I spent Tuesday at an equipment hire firm's depot. They rent to small warehouses by the month and want a driverless pallet stacker, because their customers can't staff the night shift. Site people get an hour's training, and everything comes back scraped. We'd build 200 a year, at a mid-market price.

What they need:
- It carries 1,400 kg with the load's centre 600 mm from the fork face. Some loads are 1,200 mm deep.
- The pallets are three-runner plastic, 1,000 x 1,000 x 140 mm. Each has two openings, 305 wide and 105 high, open to the floor, with a 130 mm runner between them.
- It sets pallets on a shelf 1,400 mm up, over an empty bay. A full lift with full load may take 15 s.
- It travels at 1.5 m/s empty and turns within a 1,650 mm radius.
- It works an eight-hour shift, with pauses for topping up. Their charging stations are 24 V.
- It passes doorways 2,350 mm high and is no wider than 1,000 mm.
- It rides on their van's tail lift: at most 2,100 mm long and 850 kg.
- Floors are dry, level concrete with open joints. Sites won't allow wires or tape in the floor.
- It must meet ISO 3691-4 for driverless trucks.
- Anyone must be able to cut off the battery without a tool. The depot's fitter must change the battery, or one damaged outer panel, with hand tools.

On our side: we're a steel fabricator with a machine shop. This number won't pay for press dies or injection moulds, and we have to buy drives, lifting gear and electronics.

The designer's answer:

**What the loads come to**

The payload weighs 13.7 kN, or 6.87 kN on each fork. At 600 mm that is 4.1 kN m at each heel. A bowed pallet may rest only on heel and tip. The tip of a 1,150 mm fork then takes 6.87 x 600 / 1,150 = 3.6 kN.

**1. Legs inside the pallet**

A counterbalanced truck fails on mass: even with its front wheels right at the fork face, 850 kg centred a full metre behind them only just balances 1,400 kg at 600 mm. Legs outside a 1,000 mm pallet break the width limit. The openings reach the floor, so each leg runs under its fork, 250 mm from the middle. The load centre then lies 135 mm inside the bogie pivots.

Heights are tight. The lowered forks top out at 90 mm, 15 below the pallet's deck. The fork skin's underside is 84 mm up and the rollers reach 80. A bogie tilted its full 3 degrees leaves about 1 mm. The mast rollers' 0.6 mm of play uses that up, as it lets the forks droop by 0.6 x 838 / 435 = 1.2 mm there, and a load roller can rub. Thicker lift pads must raise the forks, out of the 15 mm above them.

**2. One wheel that drives and steers**

The load rollers don't swivel, so the truck must turn about their line. Two fixed drive wheels under the body couldn't follow that. One wheel, steered 90 degrees each way, can. Its 1,165 mm base puts the nose on a radius of about 1,450 mm. Two sprung casters steady the body.

- Traction: the motor gives 4.77 N m x 24 x 0.92 = 105 N m, or 913 N at the 230 mm tyre. Rolling 2,148 kg at 2% takes about 420 N.
- Steering: even if this wheel bore the whole truck and its share of payload, 8.9 kN, scrubbing takes 0.7 x 8.9 kN x 75/4 mm = 117 N m. The servo gives 200 through 210:1.
- Floor joints: each leg has two 80 mm rollers in a rocking bogie, so one bridges the gap while the other carries.

**3. One mast stage, one central ram**

A two-stage mast adds rails and play. A single stage 1,980 mm high lifts the forks to 1,600 and clears the doorway. Twin rams would keep a driver's view open, but nobody looks through this mast. One ram stands in the middle and lifts through two chains at 2:1, so 755 mm of ram travel gives 1,510 of lift.

- Force: payload and about 125 kg of carriage weigh 15.0 kN. The ram needs 30 kN, or 15.3 MPa on its 50 mm bore. The lift is rated at 15.7 kN and peaks at 17.1.
- Rod: 40 mm thick, with the sheaves' axis 852 mm above the barrel at full lift. As a cantilever it buckles at pi² x 206,000 x 125,700 / (4 x 852²) = 88 kN.
- Sheaves: each carries 15 kN on a roller bearing rated at 74 kN static.
- Mast rollers: the load alone gives 13.73 x 675 / (2 x 435) = 10.7 kN each. In the last 100 mm of lift the top pair leaves the channels, and the remaining 307 mm spacing raises this to 15.1 kN. That is the price of a low mast, and it stays open: the rollers' rating, and the bending of the channels' flanges so near their ends, must be checked at this load. A milled lead-in takes the rollers back.

**4. Hollow forks with solid corners**

A fork must cover its leg, so a solid bar won't do. Each is a folded 6 mm S355 channel, 180 x 60. Toward the heel it joins two 35 mm side bars, each cut in one piece round the corner, with R15 inside and no weld there.

- Upright part of the corner: 6.87 kN x 630 mm / 40,600 mm3 = 107 MPa.
- Where channel meets bars, with the bowed pallet: 3.58 kN x 675 mm / 11,300 mm3 = 214 MPa. This is the fork's weakest place, at a butt weld. It leaves 1.7 to yield, and the weld's life under bowed pallets must be tested. The threefold load that forks must bear counts at 600 mm, and gives 3 x 6.87 kN x 125 mm / 11,300 mm3 = 228 MPa here. Under that threefold load the corner governs, with 3 x 107 = 321 MPa before the R15's notch effect, and S355 this thick yields at 345. It isn't proved yet: the notch stress has to be worked out, and the bars made deeper or of stronger steel if they would stay bent.

**5. Legs cut with the mast's seat**

A welded-on seat would end a seam where the leg bends most. Each leg and seat is therefore one 60 mm plate with an R20 flare. A bogie carries about 7 kN, so the 92 mm wide section sees 7 kN x 800 mm / 55,200 mm3 = 101 MPa before the flare's notch effect. The mast bolts down with two M16 a side. Four M12 bolts and four 20 mm dowels tie it to the bulkhead.

**6. A short body that comes apart**

- The battery, 24 V and 180 Ah, stands on edge across the truck and takes only 120 mm of length.
- A hand reaches its plug through a hole in the door. The battery slides on acetal rails to a stop before it can tip out.
- The whole drive hangs on a plate held by six screws and lifts out forward and upward, once the covers, its cables and the power pack are off.
- The red ABS skin is split into nose and top. Either comes off alone.
- A rubber safety edge leads the cover by 32 mm and takes the scrapes.
- The steel side panels and skirt stiffen the chassis and are welded into it, so a fitter can't change them. Four 2 mm steel sheets are screwed over them, one on each side and two round the nose, and any one comes off alone. They add 7.7 kg and lie within the bumper's width.
- Charging plates serve a docking station. A hand socket serves a flat truck.

**7. Seeing and stopping**

A lidar above the mast finds the way from walls and racks. Tall goods block part of its rear view. A safety lidar guards the nose. Nothing equal guards the fork end, so the truck creeps at 0.3 m/s that way. That end needs person detection too, across truck and load; how it can see past the legs has to be worked out. Stop buttons and bumper act on two channels, which take the torque off all three drives.

**8. Cables and hose**

The steered unit's cables hang in free loops from five glands. The forks' cable trails inside the mast. Tip-sensor leads run in 8 mm steel tube, away from legs and pallets. The pressure hose bends at R80.

**Making, at 200 a year**

- Steel plates: laser-cut S355 or S235, with no tooling. The legs are flame-cut, and the forks' side bars plasma-cut.
- Mast: sawn from rolled channel, then milled and tapped.
- Pins, stubs and sheaves: turned. Sheave treads and bogie pins are induction hardened.
- Carriage: the roller seats are bored in line after welding, since welding moves them.
- Covers: ABS, vacuum-formed over male tools, which this volume can carry. They need draft and round corners.
- Bought: gearbox, motors, slewing bearing, cylinder, power pack, battery, controllers and lidars.

**Assembly**

1. Weld and paint chassis, mast, carriage and head.
2. Fit bogies, casters and bumper.
3. Build the drive on its plate and lower it in.
4. Bolt on the mast, ream for the dowels, then lower in the carriage and fit its stops.
5. Fit cylinder, sheaves and chains.
6. Fit electrics, power pack and battery.
7. Fit ducts and head, lay the cables, close the covers, then screw on the outer sheets.

**Check against the brief**

- 1,400 kg at 600 mm: to be tested. The lift rating is 5% above the weight, before friction. The fork corners and mast rollers are still to be proved.
- Shelf at 1,400 mm: met. The lift switch trips 6 mm before the end, which leaves the raised pallet's underside at 1,489.
- Full lift in 15 s: 1,510 / 115 = 13.1 s by pump flow, to be tested with full load.
- 1.5 m/s empty: to be tested. A new tyre gives 1.505 at the motor's 3,000 rpm, and a worn one would fall just short. The controller therefore lets the motor run faster as the tyre wears, up to 3,300 rpm, which still gives 1.5 on a tyre worn to 209 mm. Motor and gearbox are ordered for that speed.
- Turning radius 1,650 mm: met, about 1,450.
- Size: met, at 1,865 long, 876 wide over the bumper and 2,123 high.
- 850 kg: estimated at 748 from the pieces, before cables, so it must be weighed.
- Eight hours: to be tested. 4.3 kWh allows a mean of 540 W without topping up.
- 24 V charging: met in voltage. The docking fit is to be tried.
- Pallet fit: met, with 30 mm at each fork's outer side. The tips stand 135 mm beyond a 1,000 mm pallet, because they also serve 1,200 mm loads.
- No wires or tape: met.
- An hour's training: not shown. The screen's steps have to be tried with site people.
- ISO 3691-4: missed as drawn, for want of person detection at the fork end and of firm stops in the casters. The rest is to be tested. Sideways stability is the weak spot. With goods centred 600 mm above raised forks, the joint centre is about 1,660 mm up over a half track of 250, so it tips at 8.6 degrees at best, and sooner as the sprung casters give. The casters need firm stops that catch this lean, and a rating above their 400 kg, as one may then bear most of the nose. Tilt tests at full load and height must set the stops' gap, which may cost the drive wheel grip. A caster with both, that fits the 160 mm under its shelf, has yet to be found.
- Battery cut-off without a tool: met.
- Battery change with hand tools: to be tested at the depot, as the battery weighs 58 kg. That is too much for one fitter to lift, so each depot gets a braked trolley. Its top stands at the rails' height, 361 mm, and reaches over the bumper, and the battery slides onto it.
- Panel change with hand tools: met. The nose and top covers unscrew, and so do the four sheets over the welded side panels and skirt.
- Mid-market price: not costed.

The model that follows has neither person detection at the fork end nor the casters' stops and higher rating. Both must be settled before it is released, and so must the lift pads, mast rollers and fork corners.

design.py (build123d, millimetres) builds the pieces and their assembly, and ends with product, the parts list, where each made piece names the folder of its shop programs. Its other words: bodies: what moves as one, the first standing still; joins: how the copies of a body hold; joints: a tree, each at 0 in the pose drawn; stops: copies that meet at the end of a range; couples: gears, screws, belts and cables; rolls: how it runs on the floor; cables: drawn only; order: each copy with the way it comes from, and how far; show: about six seconds of the product at work; along: threaded on before the wire is fixed; carries: the load of its use; yearly: how many are made in a year; spec: the ratings, loads, sizes and flows of such a product; drives: what moves each axis; tools: tool points with their payload. Part 1 of 5:

FILE: design.py
"""Driverless fork-over-leg pallet stacker: 1,400 kg at 600 mm, single-stage mast, one steered drive wheel."""

import functools
import math

from build123d import *


# ---------------------------------------------------------------- sizes
SIDES = (-1, 1)  # near, far

# Body: +x is the nose, the forks point to -x
BODY_REAR, BODY_HALF, BODY_TOP = 170, 400, 1255
PANEL_FRONT, PANEL_TOP, PANEL_T = 432, 1040, 6
CLEARANCE, SKIRT_TOP = 25, 220
SHEET_T, SHEET_FOOT, SHEET_PLAY, SHEET_HOLE, SHEET_END = 2, 90, 2, 13, 75  # the outer sheets over side panels and skirt; the skirt's end beside the lidar
SHEET_SCREWS = [(205, 115), (415, 115), (205, 314), (415, 450), (415, 700), (205, 795), (205, 1029), (415, 1015)]
SKIRT_SCREW_X, SKIRT_SCREW_Y, SKIRT_SCREW_Z = 460, 200, (115, 195)  # above and below the caster shelf's seam
CORNER_X, APEX_X, CORNER_R, BOW_R = 570, 632, 95, 1200  # the nose in plan: a bow between two round corners
BUMPER_Z, BUMPER_H, BUMPER_PROUD, BUMPER_R = 70, 32, 38, 12
BUMPER_CORNER_X, BUMPER_APEX_X, BUMPER_CORNER_R, BUMPER_BOW_R = 615, 712, 133, 900
BUMPER_SIDE_X, BUMPER_FRONT_Y, BUMPER_LEAD_X = (240, 390), 250, 280
BUMPER_FLANGE, BUMPER_SCREW_Z = (3, 20), 43  # the rail's flange under the rubber, screwed from outside
BUMPER_PLAY = 1  # at each side, so that the rail slides over the skirt; its long legs spring in as their screws are drawn
STOP_BUTTON_AT, STOP_PLATE_D, STOP_PLATE_T, STOP_SCREW_PITCH = (218, 975), 84, 3, 68
STOP_SCREWS = [(STOP_BUTTON_AT[0] + s * STOP_SCREW_PITCH / 2, STOP_BUTTON_AT[1]) for s in SIDES]
STOP_OPENING, STOP_STUD, RESET_AT, RESET_STUD = 52, 15, (400, 975), 18  # the reset button is on the far side
CHARGE_AT, CHARGE_PAD, CHARGE_PITCH, CHARGE_LEAD_X, CHARGE_WINDOW = (285, 255), (130, 24, 2), 40, 270, (36, 68)  # on the far side
VENT_AT, VENT_PITCH, VENT_W, VENT_LENGTHS = (278, 795), 20, 7, (36, 70, 86, 86, 70, 36)
FAN_AT, DOOR_X, DOOR_Z, DOOR_T, DOOR_LAP = (278, 865), (189, 340), (352, 762), 3, 17  # on the far side
DOOR_SCREWS = [(x, z) for x in (DOOR_X[0] - DOOR_LAP / 2, DOOR_X[1] + DOOR_LAP / 2) for z in (DOOR_Z[0] + 10, sum(DOOR_Z) / 2, DOOR_Z[1] - 10)]
HAND_HOLE, HAND_HOLE_R = (116, 90), 15  # in the door, before the battery plug's grip
INLET_AT, INLET_OPENING, INLET_R, CAP_LAP, CAP_T = (400, 560), (28, 60), 6, 5, 5  # the socket for a hand charger, on the far side
SCANNER_X, SCANNER_Z, SCANNER_W, SCANNER_H = 636, 105, 60, 85
SCANNER_HOLES = [(x, y) for x in (-4, 18) for y in (-20, 20)]
SCANNER_PLATE_T, SCANNER_GAP, SCANNER_NECK, SCANNER_WING = 6, 3, 35, (-14, 64)  # the lidar's levelling plate and its shelf
SCANNER_JACKS, SCANNER_CLAMPS = [(-24, 0), (23, -56), (23, 56)], [(10, s * 38) for s in SIDES]  # a pivot, two levelling screws and two that hold down
SCANNER_SHELF_TOP = SCANNER_Z - SCANNER_PLATE_T - SCANNER_GAP

# Red covers
COVER_HALF, COVER_FOOT, COVER_WALL, COVER_GAP = 403, 222, 3.5, 1
DRAFT, TAPER_X, TAPER_R = 3, 400, 600  # the sides lean in toward the top and the nose
CREASE_X, SLOPE, CREASE_R, EDGE_R, REAR_R = 338, 37, 70, 35, 14
WELL_DEPTH, WELL_HALF, WELL_R = 12, (110, 170), 100  # the rear wall stands back from the chains and their anchors
SWELL = [(180, -6), (220, 7), (260, 21), (300, 31), (340, 36), (400, 39), (500, 40), (600, 39), (700, 36), (800, 30), (900, 22), (1000, 11), (1100, 2), (1200, -6), (1300, -12)]  # height, and how far the nose stands before the skirt
SCREEN_DOWN, RECESS, RECESS_DEPTH, RECESS_R = 176, (254, 400), 16, 30
BEZEL, BEZEL_T, WINDOW, WINDOW_R = (208, 350), 6, (190, 312), 6  # for a 13.3 inch 16:9 screen
SCREEN_HOLES = [(x, y) for x in (-55, 55) for y in (-166, 166)]
TOP_SCREWS = [(252, y) for y in (-220, -75, 75, 220)]
ANTENNA_AT, ANTENNA_H = (258, 300), 105
BUTTON_HOLE, STUD_HOLE = 22.3, 12.5  # for a 22 mm button to IEC 60947-5-1, and for an M12 stud
KEY_AT, PENDANT_AT = (355, 1170), (355, 1100)
COVER_BRACKET_X, COVER_BRACKET, COVER_BRACKET_T, COVER_BRACKET_HOLE = 468, (50, 44), 3, 29
COVER_BRACKET_LEAN, COVER_BRACKET_IN, COVER_LUG_T = 2.3, 0.7, 8
TAB_X, TAB_LEAD, TAB_H, TAB_T, TAB_SCREWS = (378, 392, 436, 456, 500), 5, 40, 2, [(412, 290), (412, 800)]  # the nose cover's tongues

# Chassis
BULKHEAD_X, BULKHEAD_T = 180, 10
INSIDE_X, INSIDE_HALF = BULKHEAD_X + BULKHEAD_T, BODY_HALF - PANEL_T
DECK_TOP, DECK_T, DECK_FRONT, DECK_HOLE, DECK_RECESS = 355, 18, 590, 230, 3
BAY_REAR, BAY_HALF, BAY_R, BAY_PLAY, LEDGE_Y, LEDGE_T = 250, 216, 20, 1, (182, 252), 15  # the deck's opening for the drive plate
BAY_SCREW_X, BAY_SCREW_Y = (280, 420, 560), 197
SHELF_Z, SHELF_T, SHELF_INNER, SHELF_FRONT = 160, 12, 200, 480
FLOOR_Z, FLOOR_T, FLOOR_REAR = 30, 25, 40
TRACK, LEG_W, LEG_Z, LEG_H, LEG_END = 250, 100, 20, 60, -655
LEG_WAIST, LEG_TAPER, LEG_FLARE, LEG_CORNER_R = 8, (-550, -520), 20, 2  # the outer edge stands back for the fork's conduit, and flares into the mast's seat
LEG_TOP, FLOOR_TOP = LEG_Z + LEG_H, FLOOR_Z + FLOOR_T
CHEEK_T, CHEEK_TOP, CHEEK_ROOT, LEG_TIP, LEG_NOSE = 20, 75, -560, -900, 30
FOOT_W, FOOT_TOP, FOOT_FRONT, FOOT_BEVEL, FOOT_BOLT_X, FOOT_BOLT_Y = 60, 185, 150, 8, (60, 128), 325
PAD, PAD_HOLE = (20, 70, 10), 23
GROMMET_D, DUCT_LEAD, MAST_LEAD, HOSE_Z, ENCODER_Y = 24, (270, 1008), (-178, 995), 85, 140
GROMMETS = [(-DUCT_LEAD[0], DUCT_LEAD[1]), DUCT_LEAD, MAST_LEAD, (ENCODER_Y, HOSE_Z)]
RISER_D, DECK_RISER, SHELF_RISER, HOSE_RISER = 50, (358, 352), (BUMPER_LEAD_X, 368), (352, -290)
HOSE_D, HOSE_R, HOSE_HOLE, HOSE_END, PORT_Y = 13, 80, 36, (19, 50), -48  # DN6 hose to EN 857, whose ends pass the grommets
PORT_D, PORT_PITCH, PORT_DEPTH = 13.16, 1.337, 12  # G1/4
HOSE_LEAD = (PORT_Y - HOSE_END[1] - HOSE_R, HOSE_Z)

# Bogies and casters
BOGIE_X, BOGIE_Z, BOGIE_PITCH, BOGIE_PIN_D, BOGIE_SWING = -760, 45, 110, 20, 3
ROLLER_D, ROLLER_W, SHIM_T, ROCKER_T, ROCKER_R = 80, 70, 2, 10, 20
AXLE_END_D, BUSH_D, BUSH_FLANGE = 16, 24, (32, 2.5)
ROCKER_Y = ROLLER_W / 2 + SHIM_T
CASTER_X, CASTER_Y, CASTER_D, CASTER_W, CASTER_TRAIL, CASTER_HOLES, CASTER_PLATE_T = 410, 290, 100, 40, 35, 84, 8
B6204, SL045006 = (20, 47, 14, 28.6), (30, 55, 34, 38)  # bore, outside, width, inner ring's shoulder
PRESS, SEAT_FIT, RUNNING, LEAD_IN = 0.04, 0.01, 0.06, 0.5
EDGE_BREAK = 0.3  # on cut edges that a hand meets

# Drive and steering
DRIVE_X, WHEEL_D, WHEEL_W, RIM_D, STEER_RANGE = 405, 230, 75, 180, 90
HUB_WEB, HUB_PILOT, HUB_BOLTS = (-2, 14), 50, (85, 5)
SPUR_RATIO, BEVEL_RATIO, LAY_Y, REDUCER_RATIO = 4, 6, 75, 35
CASE_TOP, NECK_D, NECK_TOP, STOP_RING_T = 280, 170, 330, 8
MODULE, RING_TEETH, PINION_TEETH, GEAR_W, BACKLASH, PRESSURE_ANGLE = 2.5, 120, 20, 20, 0.25, 20  # the backlash takes up 0.6 between the centres
SLEW_D, SLEW_H, SLEW_RACE, SLEW_INNER_BOLTS, SLEW_OUTER_BOLTS = 280, 30, 224, (194, 8), (258, 8)
SLEW_FIT, SLEW_DOWEL, SLEW_DOWEL_SEAT, SLEW_DOWEL_HOLE = 0.1, (8, 24), 14, 8.2
GEAR_Z, GEAR_CENTRES = CASE_TOP + STOP_RING_T, MODULE * (RING_TEETH + PINION_TEETH) / 2
SLEW_Z = GEAR_Z + GEAR_W
STEER_ANGLE, STEER_FLANGE, STEER_HOLES, STEER_SEAT, FLANGE_T = 51, 80, 66, 60, 10
PINION_HUB, PINION_H, STEER_SHAFT_D, KEY, END_PLATE = 40, 42, 20, (6, 2.5), (6.6, 32, 5)  # DIN 6885 key 6 x 6: its width, and how far it stands out
ENCODER_PINION_H, ENCODER_SHAFT_D, ENCODER_KEY, ENCODER_END_PLATE = 30, 12, (4, 1.5), (5.5, 20, 4)  # DIN 6885 key 4 x 4
KEY_PLAY, SHAFT_SHORT = 0.3, 1  # both shafts end inside their pinions, so that the end screws clamp them on the shoulders
STOP_R, POST_ANGLE, POST_D, END_SWITCH_ANGLE, TONGUE = 168, 70, 25, 81.5, (182, 40)
MOTOR_D, MOTOR_H, MOTOR_BOLTS, MOTOR_BOX_R, MOTOR_BOX_Z = 140, 210, (154, 4), 86, 190
BRAKE_D, BRAKE_H, BRAKE_BOLTS, TACHO_H, TACHO_EARS = 125, 40, (108, 3), 32, 38

# Mast
MAST_X, MAST_DEPTH, MAST_HALF, MAST_TOP = 37, 103, 290, 1980
MAST_FLANGE, MAST_WALL, MAST_LEAD_IN = 54, 16, (2, 15)
MAST_FRONT, MAST_MID, MAST_FOOT = MAST_X + MAST_DEPTH, MAST_X + MAST_DEPTH / 2, LEG_TOP
MAST_STOP, MAST_STOP_PITCH, MAST_STOP_X = (20, 60), 36, MAST_FRONT - MAST_WALL / 2
LOWER_TIE_Z, LOWER_TIE_T = 200, 20
TIE_TOP, TIE_H, TIE_HALF, TIE_LUG, TIE_PAD, TIE_PAD_Z = 970, 60, 278, (110, 140), (70, 190, 15), 870
TIE_BOLT_Y, TIE_BOLT_Z, TIE_DOWEL, TIE_DOWEL_Y, TIE_DOWEL_Z = 190, (800, 940), (20, 60), 205, (845, 885)
TOP_BAR_H, TOP_BAR_T, TOP_BAR_R, TOP_BAR_START = 40, 10, 40, 75
DUCT_FRONT, DUCT_INNER, DUCT_T, DUCT_Z, DUCT_REAR, DUCT_TAIL = 167, 250, 2, (1060, 1858), 96, 850
DUCT_X, DUCT_SCREW_X, DUCT_SCREW_Z = 153, 114, (872, 935, 1830)
SWITCH_Y, SWITCH_GAP, SWITCH_BRACKET, SWITCH_SLOT, SWITCH_SCREW_Y = 190, 5, (128, 30, 4), 14, (262, 280)
SWITCH_BODY, FLAG, FLAG_TOP = (30, 20, 36), (36, 40, 6), 165

# Head
HEAD_REAR, HEAD_SHOULDER, HEAD_FRONT, HEAD_HALF, HEAD_NOSE_HALF, HEAD_Z = 220, 272, 388, 208, 60, (1912, 2056)
SHELL_T, HEAD_BACK_T, HEAD_PLATE_T = 2, 3, 5
HEAD_BOLT_Y, SHELL_SCREW_X, SHELL_SCREW_Z = (-150, -50, 50, 150), 246, (1945, 2025)
HEAD_LEAD, HEAD_LEAD_D, GLAND_AT = (-110, 1929), 14, (256, 115)
LIDAR_X, LIDAR_D, LIDAR_H, LIDAR_PLATE_T = 332, 100, 62, 5
LIDAR_BOLTS, LIDAR_PLATE_BOLTS = (70, 3), (120, 3)
LAMP_X, LAMP_D, LAMP_H, LAMP_STEM = 308, 60, 124, 48

# Lift
LIFT, LIFT_OVERRUN, RAM_STROKE = 1510, 6, 760  # the whole travel, how far before its end the switch trips, and a stroke with 5 to spare
FORK_FACE, FORK_TOP, LIFT_NOW = -25, 90, 144  # the forks' heel, their top when lowered, and how far they stand raised
FORK_L, FORK_W, FORK_H, FORK_T, FORK_R, FORK_TAPER, FORK_TOE_H = 1150, 180, 60, 6, 14, 240, 46
FORK_TONGUE, FORK_POINT, FORK_LIP, FORK_NOTCH, FORK_WING = 130, 25, 8, 3, 6.5  # the pointed tip
SPLICE_LEG = 45
HEEL_T, HEEL_Z, HEEL_R, SKIN_END, SKIN_SCALLOP = 8, (125, 405), 15, -60, 50
STIFFENER_T, STIFFENER_X, STIFFENER_STEP, STIFFENER_PLAY = 35, (-500, -300, 34), 250, 0.6
STIFFENER_Y = [s * TRACK + k * (FORK_W - STIFFENER_T) / 2 for s in SIDES for k in SIDES]
CONDUIT_D, CONDUIT_WALL, CONDUIT_R, CONDUIT_X, CONDUIT_TOP = 8, 1, 20, (-1085, -1055, -965, -545, -516), 380
CARRIAGE_X, CARRIAGE_T, CARRIAGE_Z, CARRIAGE_WINDOW = 15, 15, (LEG_TOP + PAD[2], 470), (250, 170)
CARRIAGE_BACK, PAD_X, FORK_FLAT = CARRIAGE_X + CARRIAGE_T, CARRIAGE_X + CARRIAGE_T / 2, FORK_W / 2 - FORK_R - FORK_T
GUIDE_D, GUIDE_BORE, GUIDE_W, GUIDE_CHEEK_Y, GUIDE_CHEEK_T = 70.4, 35, 33, 233, 20
GUIDE_STUB_D, GUIDE_PROUD, GUIDE_COLLAR, GUIDE_JOURNAL, GUIDE_THREAD, GUIDE_SCREW_L = 35, 12, (48, 4), 26, 20, 70
GUIDE_BACK, GUIDE_FLOOR = -GUIDE_CHEEK_T - GUIDE_PROUD, GUIDE_COLLAR[1] + GUIDE_JOURNAL + 2
GUIDE_Z = (118, 425, 553)  # the top pair runs out of the open channels in the last 100 of the lift, and the middle pair stays 45 inside them
GUIDE_CHEEK_Z, SHOULDER_Z = LEG_TOP + 5, LEG_TOP + 100
MAST_STOP_SCREWS = [SHOULDER_Z + LIFT + (MAST_STOP[1] + s * MAST_STOP_PITCH) / 2 for s in SIDES]
RAM_X, BARREL_D, BORE_D, ROD_D, BARREL_H, PISTON_Z, PISTON_H = 104, 60, 50, 40, 1040, 50, 40
SHEAVE_Z, SHEAVE_D, SHEAVE_W, CHAIN_R, CHAIN_Y, CHAIN_D, CHAIN_GROOVE = 1192, 120, 44, 54, 70, 14, 22
CROSSHEAD_D, CROSSHEAD_FLAT, ROD_SPIGOT, SHEAVE_SEAT = 54, 22, (25, 15), 33  # the seat is as wide as the bearing's outer ring
TREAD_CORNER_R, SEAT_RELIEF = 1, (56, 2)  # the corners of a sheave's hardened tread, and the run-out of its ground seat
JOURNAL_Y, SHEAVE_LIP = CHAIN_Y - SL045006[2] / 2, (SHEAVE_W - SHEAVE_SEAT) / 2
SHAFT_CLIP, BORE_CLIP = (28.6, 1.5, 1.6), (58, 2, 2.15)  # DIN 471 30 and DIN 472 55: groove, thickness, groove's width
ANCHOR_HEAD, ANCHOR_SHANK, ANCHOR_THREAD, ANCHOR_PIN_Z = (24, 40), 145, 139, 32  # each anchor takes up two pitches
ANCHOR_SLOT, ANCHOR_TONGUE, CHAIN_PIN_D, PIN_CLIP = (5.3, 17), 2.2, 5.94, (5, 11, 0.7)  # BL534 leaf chain, laced 3 x 4, and DIN 6799 5
CHAIN_PITCH, CHAIN_LINKS, CHAIN_PLATE_H, CHAIN_PLAY = 15.875, 77, 15, 0.2
LUG_Z, LUG, COLLAR_T, COLLAR_BOLTS = 170, (40, 44, 20), 10, [(160, -26), (160, 26)]
ANCHOR_RISE = round((2 * SHEAVE_Z + math.pi * CHAIN_R - CHAIN_LINKS * CHAIN_PITCH - TIE_TOP - LUG_Z - LUG[2]) / 2 - ANCHOR_PIN_Z, 1)
WIRE_X, WIRE_TAB_Z, TIP_SENSOR_Z = 62, 430, 70
PALLET, PALLET_H, PALLET_DECK, PALLET_RUNNER, PALLET_BLOCK, PALLET_COUNT = 1000, 140, 35, 18, 130, 9

# Battery, power pack and electrical plate
BATTERY_X, BATTERY_Y, BATTERY, BATTERY_LUG_Y, BATTERY_PULL = 202, -345, (120, 640, 385), 105, 240
RAIL, RAIL_T, RAIL_L, RAIL_PLAY, RAIL_HOLE, RAIL_SCREWS, RAIL_SUNK = (30, 20), 6, 736, 1, 18, (-345, -275, 275, 345), 0.6
BATTERY_MID, BATTERY_END, BATTERY_Z = BATTERY_X + BATTERY[0] / 2, BATTERY_Y + BATTERY[1], DECK_TOP + RAIL_T
BATTERY_PLUG, BATTERY_PLUG_Z, BATTERY_GRIP_Z, CONTACT_D, CONTACT_PITCH = (100, 50, 100), 670, 500, 12, 50
ANGLE_LEG, ANGLE_W, ANGLE_T, ANGLE_HOLE, ANGLE_PITCH, ANGLE_Z = 46, 60, 4, 32, 32, 690
PACK_AT, PACK_BLOCK, PACK_Z, PACK_TOP, PACK_BOLT_PITCH = (432, -275), (130, 80), 600, 850, 80
PACK_BRACKET_T, PACK_BRACKET_W, PACK_FOOT, PACK_FOOT_HOLE = 8, 116, 58, 38
PLATE_GAP, PLATE_T, PLATE_HALF, PLATE_FOOT, PLATE_FLANGE = 20, 6, 330, 775, (280, 250)
PLATE_FACE, PLATE_R = INSIDE_X + PLATE_GAP + PLATE_T, 10
RELIEF_X, RELIEF_Y, RELIEF_Z = 362, (-95, -55, -15, 20, 55), PLATE_FOOT - PLATE_R - PLATE_T  # glands for the steered unit's cables
PLATE_POSTS = [(y, z) for y in (-314, 314) for z in (795, 1022)]
POWER_ROW, CONTROL_ROW, EAR_T, EAR, SOCKET_H = 880, 1145, 4, 14, 10
BOARD, BOARD_T, BOARD_AT, BOARD_POST_H, BOARD_HOLES = (180, 110), 1.6, (-15, CONTROL_ROW), 10, (170, 100)
BOARD_PLUGS = {name: (pitch * (k - (len(row) - 1) / 2), y) for y, pitch, row in (
    (40, 21, ("supply", "first channel", "second channel", "can", "left end", "right end", "top", "docked")),
    (-40, 28, ("brake", "valve", "lamp", "fan", "sounder", "charge"))) for k, name in enumerate(row)}


# ---------------------------------------------------------------- features and places
CUT, KEEP = Mode.SUBTRACT, Mode.INTERSECT
UP, DOWN, NOSE, FORKS, FAR, NEAR = (0, 0, 1), (0, 0, -1), (1, 0, 0), (-1, 0, 0), (0, 1, 0), (0, -1, 0)
PITCH = {3: 0.5, 4: 0.7, 5: 0.8, 6: 1, 8: 1.25, 10: 1.5, 12: 1.75, 16: 2}
CORE = {3: 2.5, 4: 3.3, 5: 4.2, 6: 5, 8: 6.8, 10: 8.5, 12: 10.2, 16: 14}
PASS = {3: 3.4, 4: 4.5, 5: 5.5, 6: 6.6, 8: 9, 10: 11, 12: 13.5, 16: 17.5}
CLINCH = {4: (5.4, 7.9), 5: (6.4, 8.7)}  # a clinch nut's hole and body


def tan(degrees):
    return math.tan(math.radians(degrees))


def polar(r, degrees, centre=(0, 0)):
    return (centre[0] + r * math.cos(math.radians(degrees)), centre[1] + r * math.sin(math.radians(degrees)))


def circle_of(bolts, start=0, centre=(0, 0)):
    """Points of a bolt circle (diameter, count)."""
    return [polar(bolts[0] / 2, start + 360 * k / bolts[1], centre) for k in range(bolts[1])]


def square_of(side, turn=0, centre=(0, 0)):
    return circle_of((side * math.sqrt(2), 4), 45 + turn, centre)


def on(origin, normal, x_dir=None):
    """A plane at origin that looks along normal."""
    return Plane(origin, x_dir or (FAR if abs(normal[0]) > 0.99 else Vector(NOSE) - Vector(normal) * normal[0]), normal)


def at(origin, normal=UP, x_dir=None):
    return on(origin, normal, x_dir).location


def across(x):
    """For a plate across the truck, drawn in (y, z), from x toward the nose."""
    return Plane.YZ.offset(x).location


def along(y, thickness):
    """For a plate along the truck, drawn in (x, z), with its middle at y."""
    return Plane.XZ.offset(-y - thickness / 2).location


def block(x0, x1, y0, y1, z0, z1, radius=0, mode=Mode.ADD):
    with BuildSketch(Plane.XY.offset(z0)) as outline:
        with Locations(((x0 + x1) / 2, (y0 + y1) / 2)):
            RectangleRounded(x1 - x0, y1 - y0, radius) if radius else Rectangle(x1 - x0, y1 - y0)
    extrude(outline.sketch, z1 - z0, mode=mode)


def rounds(d, z0, z1, points=((0, 0),), plane=Plane.XY, mode=Mode.ADD):
    """Round bosses, or with CUT holes, at points of a plane."""
    with BuildSketch(plane.offset(z0)) as circles:
        with Locations(*points):
            Circle(d / 2)
    extrude(circles.sketch, z1 - z0, mode=mode)


def turned(profile, plane=Plane.XY, mode=Mode.ADD):
    """Revolves an outline of (radius, height) about the plane's normal."""
    with BuildSketch(Plane(plane.origin, plane.x_dir, -plane.y_dir)) as section:
        Polygon(*profile, align=None)
    revolve(section.sketch, Axis(plane.origin, plane.z_dir), mode=mode)


def holes(d, points):
    with Locations(*points):
        Circle(d / 2, mode=CUT)


def tapped(d, depth, planes):
    """Blind threads into the faces that the planes lie on, drilled three pitches deeper."""
    r, drilled = CORE[d] / 2, depth + math.ceil(3 * PITCH[d])
    for plane in planes:
        turned([(0, 0), (d / 2, 0), (d / 2, -depth), (r, -depth), (r, -drilled), (0, -drilled - r * tan(31))], plane, CUT)


def countersunk(d, thickness, planes, sunk=0):
    """Through holes for ISO 10642 screws, whose heads lie flush or by sunk under the face."""
    r, head = PASS[d] / 2, 1.12 * d + sunk
    for plane in planes:
        turned([(0, 0), (head, 0), (r, r - head), (r, -thickness), (0, -thickness)], plane, CUT)


def corners(sketch, points):
    return [v for v in sketch.vertices() if any(math.dist((v.X, v.Y), p) < 1e-4 for p in points)]


def folded(line, thickness, radii, plane=Plane.XY):
    """The section of a bent strip. The metal lies left of line; radii are the inside radii."""
    ways = [(Vector(b) - Vector(a)).normalized() for a, b in zip(line, line[1:])]
    lefts = [Vector(-w.Y, w.X) for w in (ways[0], *ways, ways[-1])]
    inner = [tuple(Vector(p) + (a + b) * thickness / (1 + a.dot(b)))[:2] for p, a, b in zip(line, lefts, lefts[1:])]
    with BuildSketch(plane) as section:
        Polygon(*line, *inner[::-1], align=None)
        for right, left, before, after, r in zip(line[1:], inner[1:], ways, ways[1:], radii):
            outside, inside = (right, left) if before.cross(after).Z > 0 else (left, right)
            fillet(corners(section, [outside]), r + thickness)
            fillet(corners(section, [inside]), r)
    return section.sketch


def dress(part, thickness, left=lambda edge: False):
    """Breaks the cut edges of a plate, flat or bent, but for screw holes and those left square. It is done by hand, where neither tumbler nor router can."""
    faces = [(face, face.edges()) for face in part.faces()]

    def square(edge):
        a, b = (face.normal_at(edge @ 0.5) for face, edges in faces if any(edge.is_same(e) for e in edges))
        return abs(a.dot(b)) < 0.1

    chamfer([e for e in part.edges() if not e.is_closed and abs(e.length - thickness) > 0.05 and not left(e) and square(e)], EDGE_BREAK)


def keyed(d, z0, z1, play=0.0, mode=Mode.ADD, key=KEY):
    """A shaft with its key toward +x, or the bore for it."""
    rounds(d, z0, z1, mode=mode)
    block(0, d / 2 + key[1] + play, -key[0] / 2, key[0] / 2, z0, z1, mode=mode)


def gear_outline(teeth):
    """Involute teeth, the first one on +x."""
    pitch, angle = MODULE * teeth / 2, math.radians(PRESSURE_ANGLE)
    base, root, tip = pitch * math.cos(angle), pitch - 1.25 * MODULE, pitch + MODULE
    start = max(base, root)

    def half(r):
        a = math.acos(min(base / r, 1))
        return math.degrees((math.pi * MODULE / 2 - BACKLASH) / (2 * pitch) + math.tan(angle) - angle - math.tan(a) + a)

    radii = [start + (tip - start) * (k / 4) ** 1.5 for k in range(5)]
    with BuildSketch() as outline:
        Circle(root)
        with BuildSketch(mode=Mode.PRIVATE) as tooth:
            with BuildLine():
                for side in SIDES:
                    Spline(*[polar(r, side * half(r)) for r in radii])
                ThreePointArc(polar(tip, -half(tip)), (tip, 0), polar(tip, half(tip)))
                Polyline(*[polar(r, side * half(start)) for r, side in ((start, -1), (root - 1, -1), (root - 1, 1), (start, 1))])
            make_face()
        with PolarLocations(0, teeth):
            add(tooth.sketch)
    return outline.sketch


def nose_line(rear, half=BODY_HALF, corner=CORNER_X, apex=APEX_X):
    """An outline in plan, from rear round the nose."""
    return [(rear, -half), (corner, -half), (apex, 0), (corner, half), (rear, half)]


def cover_wall(x):
    """How far from the middle the red covers' inside lies."""
    return COVER_HALF - COVER_WALL - (x - TAPER_X) * tan(DRAFT)


BOW = math.degrees(math.atan((APEX_X - CORNER_X) / BODY_HALF))
BUMPER_HALF, BUMPER_BEND_X = BODY_HALF + BUMPER_PLAY, CORNER_X - BUMPER_PLAY * tan(BOW)
BUMPER_FIXINGS = [on((x, s * BUMPER_HALF, BUMPER_SCREW_Z), (0, s, 0)) for s in SIDES for x in BUMPER_SIDE_X] + \
                 [on((APEX_X - BUMPER_FRONT_Y * tan(BOW), s * BUMPER_FRONT_Y, BUMPER_SCREW_Z), (*polar(1, s * BOW), 0)) for s in SIDES]
SKIRT_FIXINGS = [p for s in SIDES for z in SKIRT_SCREW_Z for p in (on((SKIRT_SCREW_X, s * BODY_HALF, z), (0, s, 0)),
                                                                   on((APEX_X - SKIRT_SCREW_Y * tan(BOW), s * SKIRT_SCREW_Y, z), (*polar(1, s * BOW), 0)))]
SHEET_FIXINGS = [on((x, s * BODY_HALF, z), (0, s, 0)) for s in SIDES for x, z in SHEET_SCREWS] + SKIRT_FIXINGS
DRIVE, BAY_SCREWS = (DRIVE_X, 0), [(x, s * BAY_SCREW_Y) for s in SIDES for x in BAY_SCREW_X]
TIE_BOLTS, TIE_DOWELS = ([(s * y, z) for s in SIDES for z in levels] for y, levels in ((TIE_BOLT_Y, TIE_BOLT_Z), (TIE_DOWEL_Y, TIE_DOWEL_Z)))
FOOT_BOLTS, PAD_SCREWS = [(x, s * FOOT_BOLT_Y) for s in SIDES for x in FOOT_BOLT_X], [s * TRACK + k * PAD_HOLE for s in SIDES for k in SIDES]
SWITCH_Z = FLAG_TOP + LIFT - LIFT_OVERRUN
SLEW_INNER_AT, SLEW_OUTER_AT, SLEW_DOWEL_X = circle_of(SLEW_INNER_BOLTS, 22.5), circle_of(SLEW_OUTER_BOLTS, 22.5), SLEW_OUTER_BOLTS[0] / 2
STEER_AT, ANGLE_ENCODER_AT = (polar(GEAR_CENTRES, s * STEER_ANGLE, DRIVE) for s in (1, -1))
POSTS_AT, END_SWITCHES_AT = ([polar(STOP_R, s * a, DRIVE) for s in SIDES] for a in (POST_ANGLE, END_SWITCH_ANGLE))
COVER_WALL_Y = cover_wall(COVER_BRACKET_X) - COVER_BRACKET_IN
COVER_FIXINGS = [polar(COVER_BRACKET_HOLE, -s * (90 + DRAFT), (COVER_BRACKET_X, s * COVER_WALL_Y)) for s in SIDES]
PACK_FACE = PACK_AT[0] + PACK_BLOCK[0] / 2
PACK_FOOT_BOLTS = [(PACK_FACE + PACK_FOOT_HOLE, PACK_AT[1] + s * PACK_BOLT_PITCH / 2) for s in SIDES]
RAILS = [on((BATTERY_MID + s * (BATTERY[0] / 2 + RAIL_PLAY + RAIL_T), BATTERY_Y + RAIL_L / 2, DECK_TOP), (0, s, 0), (-s, 0, 0)) for s in SIDES]
RAIL_FIXINGS = [tuple(rail.from_local_coords((RAIL_HOLE, 0, z)))[:2] for rail in RAILS for z in RAIL_SCREWS]
FOOT_ANGLES = [(-1, BATTERY_Y), (1, BATTERY_END)]  # the side that each looks to, and where it stands
WALL_ANGLES = [(-1, BATTERY_Y, ANGLE_Z), (1, BATTERY_LUG_Y + BATTERY_PULL, BATTERY_Z + BATTERY[2] + 3 + ANGLE_W / 2)]
ANGLE_FOOT_BOLTS = [(BATTERY_MID + k * ANGLE_PITCH / 2, y + s * ANGLE_HOLE) for s, y in FOOT_ANGLES for k in SIDES]
ANGLE_WALL_BOLTS = [(y + s * ANGLE_HOLE, z + k * ANGLE_PITCH / 2) for s, y, z in WALL_ANGLES for k in SIDES]
BATTERY_THREADS = [on((BATTERY_MID + k * ANGLE_PITCH / 2, BATTERY_END, DECK_TOP + ANGLE_HOLE), FAR) for k in SIDES]
BATTERY_SOCKET = on((BATTERY_MID, BATTERY_END + SOCKET_H, BATTERY_PLUG_Z), FAR)
BATTERY_LEADS = {name: (BATTERY_MID + BATTERY_PLUG[0] / 2, BATTERY_END + SOCKET_H + 16, BATTERY_PLUG_Z + z) for name, z in (("plus", -CONTACT_PITCH / 2), ("can", 0), ("minus", CONTACT_PITCH / 2))}
CHARGE_LEADS = {name: (CHARGE_LEAD_X, BODY_HALF - 4, CHARGE_AT[1] + z) for name, z in (("plus", CHARGE_PITCH / 2), ("docked", 0), ("minus", -CHARGE_PITCH / 2))}
BOARD_POSTS = [(i * BOARD_HOLES[0] / 2, k * BOARD_HOLES[1] / 2) for i in (-1, 0, 1) for k in SIDES]
SLOPE_PLANE = on((CREASE_X, 0, BODY_TOP), (*polar(1, 90 - SLOPE)[:1], 0, polar(1, 90 - SLOPE)[1]))
SCREEN_PLANE = SLOPE_PLANE.shift_origin(SLOPE_PLANE.from_local_coords((SCREEN_DOWN, 0))).offset(-RECESS_DEPTH)
KEY_PLANE, PENDANT_PLANE = (on((BODY_REAR + (z - PANEL_TOP) * tan(DRAFT), y, z), (-polar(1, DRAFT)[0], 0, polar(1, DRAFT)[1])) for y, z in (KEY_AT, PENDANT_AT))


def on_plate(y, z):
    return on((PLATE_FACE, y, z), NOSE)


SAFETY_SOCKETS = (("first channel", "second channel", "supply", "net"), ("height", "forks", "scanner", "reset"), ("near stop", "bumper", "far stop", "contactor"),
                  ("speed", "speed out", "angle", "inlet"), ("pump off", "traction off", "steering off", "coil"))

# Bought units on ears for M4 screws: where each stands, its width, height and depth, and its sockets
UNITS = {
    "Pump controller": (on_plate(-240, POWER_ROW), (110, 130, 50), {"motor plus": (-35, 45), "motor minus": (15, 45), "plus": (-15, -45), "minus": (35, -45), "can": (40, 5), "key": (-38, 5), "off": (0, 5)}),
    "Minus bar": (on_plate(-165, POWER_ROW), (30, 150, 25), {"battery": (0, 60), "pump": (0, 30), "charge": (0, 0), "steering": (0, -30), "traction": (0, -60)}),
    "Traction controller": (on_plate(-70, POWER_ROW), (150, 150, 65), {"plus": (50, 55), "minus": (-55, 10), "u": (-25, -55), "v": (15, -55), "w": (55, -55), "can": (-20, 55), "encoder": (30, 0), "can out": (-55, 55), "key": (-20, 0), "off": (5, 25)}),
    "Drive fuses": (on_plate(24, POWER_ROW), (32, 150, 40), {"in": (0, -60), "traction": (0, -10), "pump": (0, 45)}),
    "Main contactor": (on_plate(75, POWER_ROW), (64, 100, 65), {"in": (16, -34), "out": (-16, 34), "steering": (16, 34), "coil": (-16, -34), "mirror": (0, 0)}),
    "Charge contactor": (on((PLATE_FACE, 60, 1015), NOSE, UP), (56, 90, 45), {"in": (0, -30), "out": (0, 30), "coil": (14, 0)}),
    "Main fuse": (on_plate(160, POWER_ROW), (44, 110, 40), {"in": (0, -38), "out": (8, 38), "control": (-10, 0), "charge": (10, 0)}),
    "Steering fuse": (on_plate(198, POWER_ROW), (22, 70, 30), {"in": (0, -22), "out": (0, 22)}),
    "Steering drive": (on_plate(255, POWER_ROW), (84, 130, 40), {"plus": (22, 45), "minus": (-22, -8), "can": (-22, 45), "motor": (-22, -45), "encoder": (22, -45), "angle": (22, 5), "key": (0, 25), "off": (0, -25)}),
    "Computer": (on_plate(-220, CONTROL_ROW), (190, 130, 55), {"supply": (-70, -45), "net": (-35, -45), "can": (0, -45), "board": (35, -45), "screen": (-20, 20), "antenna": (70, -10), "battery": (70, -45), "pendant": (-70, 0), "height": (35, 0)}),
    "Safety controller": (on_plate(130, CONTROL_ROW), (96, 130, 65), {name: (24 * k - 36, 52 - 26 * i) for i, row in enumerate(SAFETY_SOCKETS) for k, name in enumerate(row)}),
    "Ethernet switch": (on_plate(212, CONTROL_ROW), (50, 110, 60), {"supply": (12, 38), "computer": (-12, -38), "lidar": (-12, 0), "scanner": (12, -20), "safety": (12, 12)}),
    "Converter": (on_plate(288, CONTROL_ROW), (66, 100, 35), {"in": (-18, -34), "computer": (18, -34), "safety": (18, 34), "switch": (18, 0), "board": (-18, 10), "minus": (-18, 36)}),
    "Charging block": (on((CHARGE_AT[0], BODY_HALF, CHARGE_AT[1]), FAR, UP), (76, 150, 20), {}),
    "Charging socket": (on((INLET_AT[0], INSIDE_HALF, INLET_AT[1]), NEAR), (36, 70, 60), {"plus": (-9, 22), "pilot": (9, 0), "minus": (9, -22)}),
    "Height encoder": (on((100, ENCODER_Y, FLOOR_TOP), UP), (100, 56, 80), {"wire": (WIRE_X - 100, 0)}),
    "Mast socket": (on((158, MAST_LEAD[0], TIE_TOP), UP), (28, 36, 44), {}),
    "Junction box": (on((CARRIAGE_BACK, -140, 425), NOSE, UP), (64, 70, 44), {}),
    "Pallet sensor": (on((CARRIAGE_X, 0, FORK_TOP + 25), FORKS, UP), (50, 40, 24), {"lens": (-6, 0)}),
    "Lift switch": (on((DUCT_FRONT, SWITCH_Y, SWITCH_Z), FORKS, UP), SWITCH_BODY, {}),
    "Sounder": (on((VENT_AT[0], -INSIDE_HALF, VENT_AT[1]), FAR), (118, 96, 24), {"lead": (30, 0)}),
    "Fan": (on((FAN_AT[0], INSIDE_HALF, FAN_AT[1]), NEAR), (118, 96, 24), {"lead": (50, 38)}),
}
ON_PLATE = [name for name, (plane, _, _) in UNITS.items() if plane.origin.X == PLATE_FACE]
SWITCH_LEAD, SWITCH_LEAD_D = on((DUCT_X, DUCT_INNER, SWITCH_Z - 50), NEAR), 10


def ears(name):
    """A unit's screw holes, in its own plane."""
    w, h, _ = UNITS[name][1]
    return [(x, s * (h / 2 + EAR / 2 + 1)) for s in SIDES for x in ((-w / 2 + 8, w / 2 - 8) if w > 70 else (0,))]


def fixings(name, lift=0):
    """Planes on the face that carries a unit, one at each screw."""
    plane = UNITS[name][0]
    return [on(plane.from_local_coords(p) + Vector(0, 0, lift), tuple(plane.z_dir)) for p in ears(name)]


def yz(planes):
    return [(p.origin.Y, p.origin.Z) for p in planes]


# ---------------------------------------------------------------- chassis
def make_bulkhead():
    with BuildPart() as part:
        with BuildSketch():
            with Locations((0, CLEARANCE)):
                Rectangle(2 * INSIDE_HALF, PANEL_TOP - CLEARANCE, align=(Align.CENTER, Align.MIN))
            holes(GROMMET_D, GROMMETS)
            holes(HOSE_HOLE, [HOSE_LEAD])
            holes(PASS[12], TIE_BOLTS)
            holes(TIE_DOWEL[0], TIE_DOWELS)
            holes(8, ANGLE_WALL_BOLTS)
            holes(6, PLATE_POSTS)
        extrude(amount=BULKHEAD_T)
    return part.part


def make_tie_pad():
    """Behind the bulkhead, it gives the tie's bolts their thread and its dowels their depth."""
    w, h, t = TIE_PAD
    with BuildPart() as part:
        with BuildSketch():
            RectangleRounded(w, h, 8)
            holes(12, [(TIE_BOLT_Y - TIE_DOWEL_Y, z - TIE_PAD_Z) for z in TIE_BOLT_Z])
            holes(TIE_DOWEL[0], [(0, z - TIE_PAD_Z) for z in TIE_DOWEL_Z])
        extrude(amount=t)
    return part.part


def vent_slots(name):
    """Cut over the unit that is named."""
    vent = UNITS[name][0].origin
    for k, length in enumerate(VENT_LENGTHS):
        with Locations((vent.X, vent.Z + (k - (len(VENT_LENGTHS) - 1) / 2) * VENT_PITCH)):
            SlotOverall(length, VENT_W, mode=CUT)


def side_panel(name):
    """A panel's outline, with its vent over the unit that is named."""
    with BuildSketch() as outline:
        with Locations((BODY_REAR, CLEARANCE)):
            Rectangle(PANEL_FRONT - BODY_REAR, PANEL_TOP - CLEARANCE, align=Align.MIN)
        vent_slots(name)
        holes(5, SHEET_SCREWS)
        holes(STOP_OPENING, [STOP_BUTTON_AT])
        holes(5, STOP_SCREWS)
        holes(5, [(x, BUMPER_SCREW_Z) for x in BUMPER_SIDE_X])
        holes(4, [(p.origin.X, p.origin.Z) for p in fixings(name)])
    return outline.sketch


def make_near_panel():
    with BuildPart() as part:
        extrude(side_panel("Sounder"), PANEL_T)
        countersunk(5, PANEL_T, [on((*p, PANEL_T), UP) for p in TAB_SCREWS])
    return part.part


def make_far_panel():
    """The battery slides out through its opening, along the bulkhead."""
    w, h = CHARGE_WINDOW
    with BuildPart() as part:
        extrude(side_panel("Fan"), PANEL_T)
        block(*DOOR_X, *DOOR_Z, 0, PANEL_T, 3, CUT)
        rounds(5, 0, PANEL_T, DOOR_SCREWS, mode=CUT)
        rounds(14, 0, PANEL_T, [(BUMPER_LEAD_X, BUMPER_Z)], mode=CUT)
        rounds(BUTTON_HOLE, 0, PANEL_T, [RESET_AT], mode=CUT)
        block(CHARGE_LEAD_X - w / 2, CHARGE_LEAD_X + w / 2, CHARGE_AT[1] - h / 2, CHARGE_AT[1] + h / 2, 0, PANEL_T, 8, CUT)
        with BuildSketch(), Locations(INLET_AT):
            RectangleRounded(*INLET_OPENING, INLET_R)
        extrude(amount=PANEL_T, mode=CUT)
        rounds(4, 0, PANEL_T, [(p.origin.X, p.origin.Z) for p in fixings("Charging block") + fixings("Charging socket")], mode=CUT)
        countersunk(5, PANEL_T, [on((*p, 0), DOWN) for p in TAB_SCREWS])
    return part.part


def make_stop_plate():
    """Carries a stop button, which comes out of the panel with it."""
    with BuildPart() as part:
        with BuildSketch():
            Circle(STOP_PLATE_D / 2)
            holes(BUTTON_HOLE, [(0, 0)])
            holes(PASS[5], [(s * STOP_SCREW_PITCH / 2, 0) for s in SIDES])
        extrude(amount=STOP_PLATE_T)
    return part.part


def make_battery_door():
    """The battery's plug is pulled through its hand hole, with no tool."""
    with BuildPart() as part:
        block(DOOR_X[0] - DOOR_LAP, DOOR_X[1] + DOOR_LAP, DOOR_Z[0] - DOOR_LAP, DOOR_Z[1] + DOOR_LAP, 0, DOOR_T, 8)
        rounds(PASS[5], 0, DOOR_T, DOOR_SCREWS, mode=CUT)
        with BuildSketch(), Locations((BATTERY_MID, BATTERY_PLUG_Z)):
            RectangleRounded(*HAND_HOLE, HAND_HOLE_R)
        extrude(amount=DOOR_T, mode=CUT)
    return part.part


def side_sheet(name, *windows):
    """Screwed over a side panel, and changed alone. Its windows (x and z, from and to) clear all that stands out from the panel."""
    (x, z), r = STOP_BUTTON_AT, STOP_PLATE_D / 2
    with BuildSketch() as outline:
        with Locations((BODY_REAR, SHEET_FOOT)):
            Rectangle(PANEL_FRONT - BODY_REAR, PANEL_TOP - SHEET_FOOT, align=Align.MIN)
        vent_slots(name)
        holes(PASS[5], SHEET_SCREWS)
        holes(SHEET_HOLE, TAB_SCREWS)
    extrude(outline.sketch, SHEET_T)
    for x0, x1, z0, z1 in ((0, x + r, z - r, z + r), *windows):
        block(x0 - SHEET_PLAY, x1 + SHEET_PLAY, z0 - SHEET_PLAY, z1 + SHEET_PLAY, 0, SHEET_T, 3, CUT)


def make_near_sheet():
    with BuildPart() as part:
        side_sheet("Sounder")
    return part.part


def make_far_sheet():
    """Leaves free the battery door, both charging points and the reset button."""
    charge_h, charge_w = UNITS["Charging block"][1][0] / 2, UNITS["Charging block"][1][1] / 2 + EAR + 1
    cap_w, cap_h = (size / 2 + CAP_LAP for size in INLET_OPENING)
    with BuildPart() as part:
        side_sheet("Fan", (0, DOOR_X[1] + DOOR_LAP, DOOR_Z[0] - DOOR_LAP, DOOR_Z[1] + DOOR_LAP),
                   (CHARGE_AT[0] - charge_w, CHARGE_AT[0] + charge_w, CHARGE_AT[1] - charge_h, CHARGE_AT[1] + charge_h),
                   (INLET_AT[0] - cap_w, INLET_AT[0] + cap_w, INLET_AT[1] - cap_h, INLET_AT[1] + cap_h))
        rounds(30 + 2 * SHEET_PLAY, 0, SHEET_T, [RESET_AT], mode=CUT)
    return part.part


def make_skirt_sheet():
    """Screwed over half the skirt, from its side panel to the lidar; the near one stands upside down."""
    with BuildPart() as part:
        extrude(folded(nose_line(PANEL_FRONT + COVER_GAP)[::-1], SHEET_T, [CORNER_R, BOW_R, CORNER_R], Plane.XY.offset(SHEET_FOOT)), SKIRT_TOP - SHEET_FOOT)
        block(0, 2 * APEX_X, SHEET_END, 2 * BODY_HALF, 0, PANEL_TOP, mode=KEEP)
        for plane in SKIRT_FIXINGS[4:]:
            rounds(PASS[5], -1, SHEET_T + 1, plane=plane, mode=CUT)
    return part.part


def make_skirt(dressed=True):
    with BuildPart() as part:
        extrude(folded(nose_line(PANEL_FRONT), PANEL_T, [r - PANEL_T for r in (CORNER_R, BOW_R, CORNER_R)], Plane.XY.offset(CLEARANCE)), SKIRT_TOP - CLEARANCE)
        half = SCANNER_NECK + 1
        block(CORNER_X, APEX_X, -half, half, SCANNER_SHELF_TOP - SCANNER_PLATE_T, SCANNER_Z + SCANNER_H + 8, mode=CUT)
        for plane in BUMPER_FIXINGS[4:] + SKIRT_FIXINGS:
            rounds(5, -PANEL_T - 1, 1, plane=plane, mode=CUT)
        if dressed:
            dress(part, PANEL_T, lambda edge: CLEARANCE + 1 < edge.center().Z < SKIRT_TOP - 1)  # only its rims: the ends are welded, and the lidar fills the window
    return part.part


def scanner_outline(neck):
    """A T about the lidar's axis: its neck lies in the skirt's window, and its wings before the skirt."""
    half, (root, tip) = SCANNER_W / 2, SCANNER_WING
    side = [(-half, neck), (root, neck), (root, tip), (half, tip)]
    with BuildSketch() as outline:
        Polygon(*[(x, -y) for x, y in side], *side[::-1], align=None)
        fillet(outline.vertices(), 4)
    return outline.sketch


def make_scanner_shelf():
    with BuildPart() as part:
        extrude(scanner_outline(SCANNER_NECK), SCANNER_PLATE_T)
        rounds(5, 0, SCANNER_PLATE_T, SCANNER_CLAMPS, mode=CUT)
    return part.part


def make_scanner_plate():
    """Stands on three set screws, of which the outer two set pitch and roll. It is levelled from above, and comes off with the lidar by two screws."""
    with BuildPart() as part:
        extrude(scanner_outline(SCANNER_W / 2), SCANNER_PLATE_T)
        rounds(5, 0, SCANNER_PLATE_T, SCANNER_JACKS, mode=CUT)
        rounds(PASS[5], 0, SCANNER_PLATE_T, SCANNER_CLAMPS, mode=CUT)
        countersunk(4, SCANNER_PLATE_T, [on((*p, 0), DOWN) for p in SCANNER_HOLES])
    return part.part


def make_deck():
    """Carries battery and power pack; the drive plate lies flush in its opening."""
    side = [(INSIDE_X, INSIDE_HALF), (PANEL_FRONT, INSIDE_HALF), (PANEL_FRONT + 10, INSIDE_HALF - 10), (DECK_FRONT - 80, INSIDE_HALF - 10), (DECK_FRONT - 30, INSIDE_HALF - 55),
            (DECK_FRONT, BAY_HALF), (BAY_REAR, BAY_HALF)]
    with BuildPart() as part:
        with BuildSketch() as outline:
            Polygon(*[(x, -y) for x, y in side], *side[::-1], align=None)
            fillet(corners(outline, [(BAY_REAR, s * BAY_HALF) for s in SIDES]), BAY_R)
            holes(8, ANGLE_FOOT_BOLTS)
            holes(5, RAIL_FIXINGS)
            holes(10, PACK_FOOT_BOLTS)
            holes(RISER_D, [DECK_RISER])
            holes(HOSE_HOLE, [HOSE_RISER])
        extrude(amount=DECK_T)
    return part.part


def make_drive_ledge():
    with BuildPart() as part:
        block(BAY_REAR, DECK_FRONT - 10, *LEDGE_Y, -LEDGE_T / 2, LEDGE_T / 2)
        rounds(8, -LEDGE_T / 2, LEDGE_T / 2, [(x, BAY_SCREW_Y) for x in BAY_SCREW_X], mode=CUT)
    return part.part


def drive_blank(seat):
    block(BAY_REAR + BAY_PLAY, DECK_FRONT, BAY_PLAY - BAY_HALF, BAY_HALF - BAY_PLAY, 0, DECK_T, BAY_R)
    with BuildSketch() as openings:
        for d, points in ((DECK_HOLE, [DRIVE]), (SLEW_DOWEL_HOLE, [(DRIVE_X + SLEW_DOWEL_X, 0)]), (seat, [STEER_AT, ANGLE_ENCODER_AT]), (PASS[10], POSTS_AT), (STUD_HOLE, END_SWITCHES_AT),
                          (6, square_of(STEER_HOLES, STEER_ANGLE, STEER_AT) + square_of(STEER_HOLES, -STEER_ANGLE, ANGLE_ENCODER_AT))):
            with Locations(*points):
                Circle(d / 2)
    extrude(openings.sketch, DECK_T, mode=CUT)
    countersunk(8, DECK_T, [on((*p, DECK_T), UP) for p in [(DRIVE_X + x, y) for x, y in SLEW_OUTER_AT] + BAY_SCREWS])

def make_drive_plate():
    """Has no weld. The slewing bearing's recess and both pinions' seats are cut in one set-up, and the whole drive is built on it at the bench."""
    r = SLEW_D / 2
    with BuildPart() as part:
        drive_blank(STEER_SEAT)
        turned([(0, 0), (r + LEAD_IN, 0), (r, LEAD_IN), (r, DECK_RECESS), (0, DECK_RECESS)], Plane.XY.shift_origin((*DRIVE, 0)), CUT)
    return part.part


def make_caster_shelf():
    with BuildPart() as part:
        with BuildSketch():
            Polygon((INSIDE_X, SHELF_INNER), (SHELF_FRONT - 30, SHELF_INNER), (SHELF_FRONT, SHELF_INNER + 30), (SHELF_FRONT, INSIDE_HALF), (INSIDE_X, INSIDE_HALF), align=None)
            holes(10, square_of(CASTER_HOLES, 0, (CASTER_X, CASTER_Y)))
            holes(GROMMET_D, [SHELF_RISER])
        extrude(amount=SHELF_T)
    return part.part


def make_cover_lug():
    """Bears the top cover beside the screen."""
    x, y = COVER_FIXINGS[1]
    with BuildPart() as part:
        with BuildSketch():
            Polygon((PANEL_FRONT - 50, INSIDE_HALF), (PANEL_FRONT - 30, y - 16), (x + 18, y - 16), (x + 18, y + 16), (PANEL_FRONT + 6, y + 16), (PANEL_FRONT - 4, INSIDE_HALF), align=None)
            holes(8, [(x, y)])
        extrude(amount=COVER_LUG_T)
    return part.part


def make_floor_plate():
    """Ties the legs, and carries the cylinder's foot."""
    with BuildPart() as part:
        block(FLOOR_REAR, BULKHEAD_X, LEG_W / 2 - TRACK, TRACK - LEG_W / 2, 0, FLOOR_T)
        countersunk(12, FLOOR_T, [on((RAM_X, 0, 0), DOWN)])
        tapped(4, 10, [on((p.origin.X, p.origin.Y, FLOOR_T), UP) for p in fixings("Height encoder")])
    return part.part


def make_leg():
    """One plate with the mast's seat, so that no weld ends where it bends most; the flare is ground smooth. The near one lies upside down."""
    inner, outer, seat = TRACK - LEG_W / 2, TRACK + LEG_W / 2, MAST_HALF + FOOT_W
    flare = (FLOOR_REAR, outer - LEG_WAIST)
    with BuildPart() as part:
        with BuildSketch() as outline:
            Polygon((LEG_END, inner), (BULKHEAD_X, inner), (BULKHEAD_X, seat), (FLOOR_REAR, seat), flare, (LEG_TAPER[1], flare[1]), (LEG_TAPER[0], outer), (LEG_END, outer), align=None)
            fillet(corners(outline, [flare, (LEG_TAPER[1], flare[1])]), LEG_FLARE)
            fillet(corners(outline, [(FLOOR_REAR, seat)]), LEG_CORNER_R)
            holes(16, [(x, FOOT_BOLT_Y) for x in FOOT_BOLT_X])
        extrude(amount=LEG_H)
        chamfer([e for e in part.edges() if e.is_closed], LEAD_IN)
    return part.part


def make_leg_cheek():
    with BuildPart() as part:
        with BuildSketch() as outline:
            tip = [(LEG_TIP, CLEARANCE), (LEG_TIP, CLEARANCE + LEG_NOSE + 6)]
            Polygon(tip[0], (CHEEK_ROOT, CLEARANCE), (CHEEK_ROOT, CHEEK_TOP), (LEG_TIP + 70, CHEEK_TOP), tip[1], align=None)
            fillet(corners(outline, tip), 3)
            holes(BOGIE_PIN_D, [(BOGIE_X, BOGIE_Z)])
        extrude(amount=CHEEK_T)
        rounds(8, 0, CHEEK_TOP - BOGIE_Z, plane=on((BOGIE_X, BOGIE_Z, CHEEK_T / 2), FAR), mode=CUT)
    return part.part


def make_leg_nose():
    with BuildPart() as part:
        Box(LEG_NOSE, LEG_W, LEG_NOSE)
    return part.part


# ---------------------------------------------------------------- bogies
AXLE_PROFILE = [(0, 0), (AXLE_END_D / 2 - 0.5, 0), ((AXLE_END_D + PRESS) / 2, 1), ((AXLE_END_D + PRESS) / 2, ROCKER_T), (B6204[0] / 2 - 0.5, ROCKER_T), ((B6204[0] + SEAT_FIT) / 2, ROCKER_T + 1)]


def make_roller_axle():
    length = 2 * (ROCKER_Y + ROCKER_T)
    with BuildPart() as part:
        turned(AXLE_PROFILE + [(r, length - z) for r, z in AXLE_PROFILE[::-1]])
    return part.part


def make_roller_spacer():
    with BuildPart() as part:
        rounds(26, 0, ROLLER_W - 2 * B6204[2])
        rounds(B6204[0] + 0.5, 0, ROLLER_W, mode=CUT)
    return part.part


def make_rocker_plate():
    drop = ROLLER_D / 2 - BOGIE_Z
    with BuildPart() as part:
        with BuildSketch():
            with Locations((0, drop)):
                SlotCenterToCenter(BOGIE_PITCH, 2 * ROCKER_R)
            Circle(ROCKER_R + 3)
            holes(BUSH_D, [(0, 0)])
            holes(AXLE_END_D, [(s * BOGIE_PITCH / 2, drop) for s in SIDES])
        extrude(amount=ROCKER_T)
        chamfer([e for e in part.edges() if e.is_closed], LEAD_IN)
    return part.part


def make_bogie_bush():
    bore, seat = BOGIE_PIN_D / 2, (BUSH_D + PRESS) / 2
    with BuildPart() as part:
        turned([(bore, -BUSH_FLANGE[1]), (BUSH_FLANGE[0] / 2, -BUSH_FLANGE[1]), (BUSH_FLANGE[0] / 2, 0), (seat, 0), (seat, ROCKER_T - 1), (seat - 0.5, ROCKER_T), (bore + 0.5, ROCKER_T), (bore, ROCKER_T - 0.5)])
    return part.part


def make_bogie_pin():
    r, length = (BOGIE_PIN_D - RUNNING) / 2, LEG_W + 2 * CHEEK_T
    with BuildPart() as part:
        turned([(0, 0), (r - 1, 0), (r, 1), (r, length - 1), (r - 1, length), (0, length)])
    return part.part


# ---------------------------------------------------------------- drive and steering
def make_wheel_hub():
    half, rim, inside, pilot = WHEEL_W / 2, (RIM_D - RUNNING) / 2, RIM_D / 2 - 12, HUB_PILOT / 2
    with BuildPart() as part:
        turned([(pilot, HUB_WEB[0]), (inside, HUB_WEB[0]), (inside, -half), (rim - 1, -half), (rim, 1 - half), (rim, half - 1), (rim - 1, half),
                (inside, half), (inside, HUB_WEB[1]), (pilot + 1, HUB_WEB[1]), (pilot, HUB_WEB[1] - 1)])
        rounds(PASS[10], *HUB_WEB, circle_of(HUB_BOLTS), mode=CUT)
    return part.part


def make_stop_ring():
    """Its tongue passes under the end switches and meets the posts just beyond them."""
    with BuildPart() as part:
        with BuildSketch() as outline:
            Circle(SLEW_INNER_BOLTS[0] / 2 + 16)
            Rectangle(*TONGUE, align=(Align.MAX, Align.CENTER))
            fillet([v for v in outline.vertices() if v.X < 0], 6)
            holes(NECK_D + 0.4, [(0, 0)])
            holes(PASS[8], SLEW_INNER_AT)
        extrude(amount=STOP_RING_T)
    return part.part


def make_ring_gear():
    with BuildPart() as part:
        extrude(gear_outline(RING_TEETH), GEAR_W)
        turned([(0, 0), (NECK_D / 2 + LEAD_IN, 0), (NECK_D / 2, LEAD_IN), (NECK_D / 2, GEAR_W), (0, GEAR_W)], mode=CUT)
        rounds(PASS[8], 0, GEAR_W, SLEW_INNER_AT, mode=CUT)
    return part.part


def keyed_pinion(bore, height, key):
    """Driven by its key, and clamped on the shaft's shoulder by an end screw."""
    extrude(gear_outline(PINION_TEETH), GEAR_W)
    turned([(0, GEAR_W), (PINION_HUB / 2, GEAR_W), (PINION_HUB / 2, height - 1), (PINION_HUB / 2 - 1, height), (0, height)])
    turned([(0, 0), (bore / 2, 0), (bore / 2, height - LEAD_IN), (bore / 2 + LEAD_IN, height), (0, height)], mode=CUT)
    keyed(bore, 0, height, KEY_PLAY, CUT, key)


def make_steering_pinion():
    with BuildPart() as part:
        keyed_pinion(STEER_SHAFT_D, PINION_H, KEY)
    return part.part


def make_encoder_pinion():
    with BuildPart() as part:
        keyed_pinion(ENCODER_SHAFT_D, ENCODER_PINION_H, ENCODER_KEY)
    return part.part


POST_H = DECK_TOP - DECK_T - CASE_TOP


def make_stop_post():
    r = POST_D / 2
    with BuildPart() as part:
        turned([(0, 0), (r - 1, 0), (r, 1), (r, POST_H - 0.5), (r - 0.5, POST_H), (0, POST_H)])
        tapped(10, 20, [Plane.XY.offset(POST_H)])
    return part.part
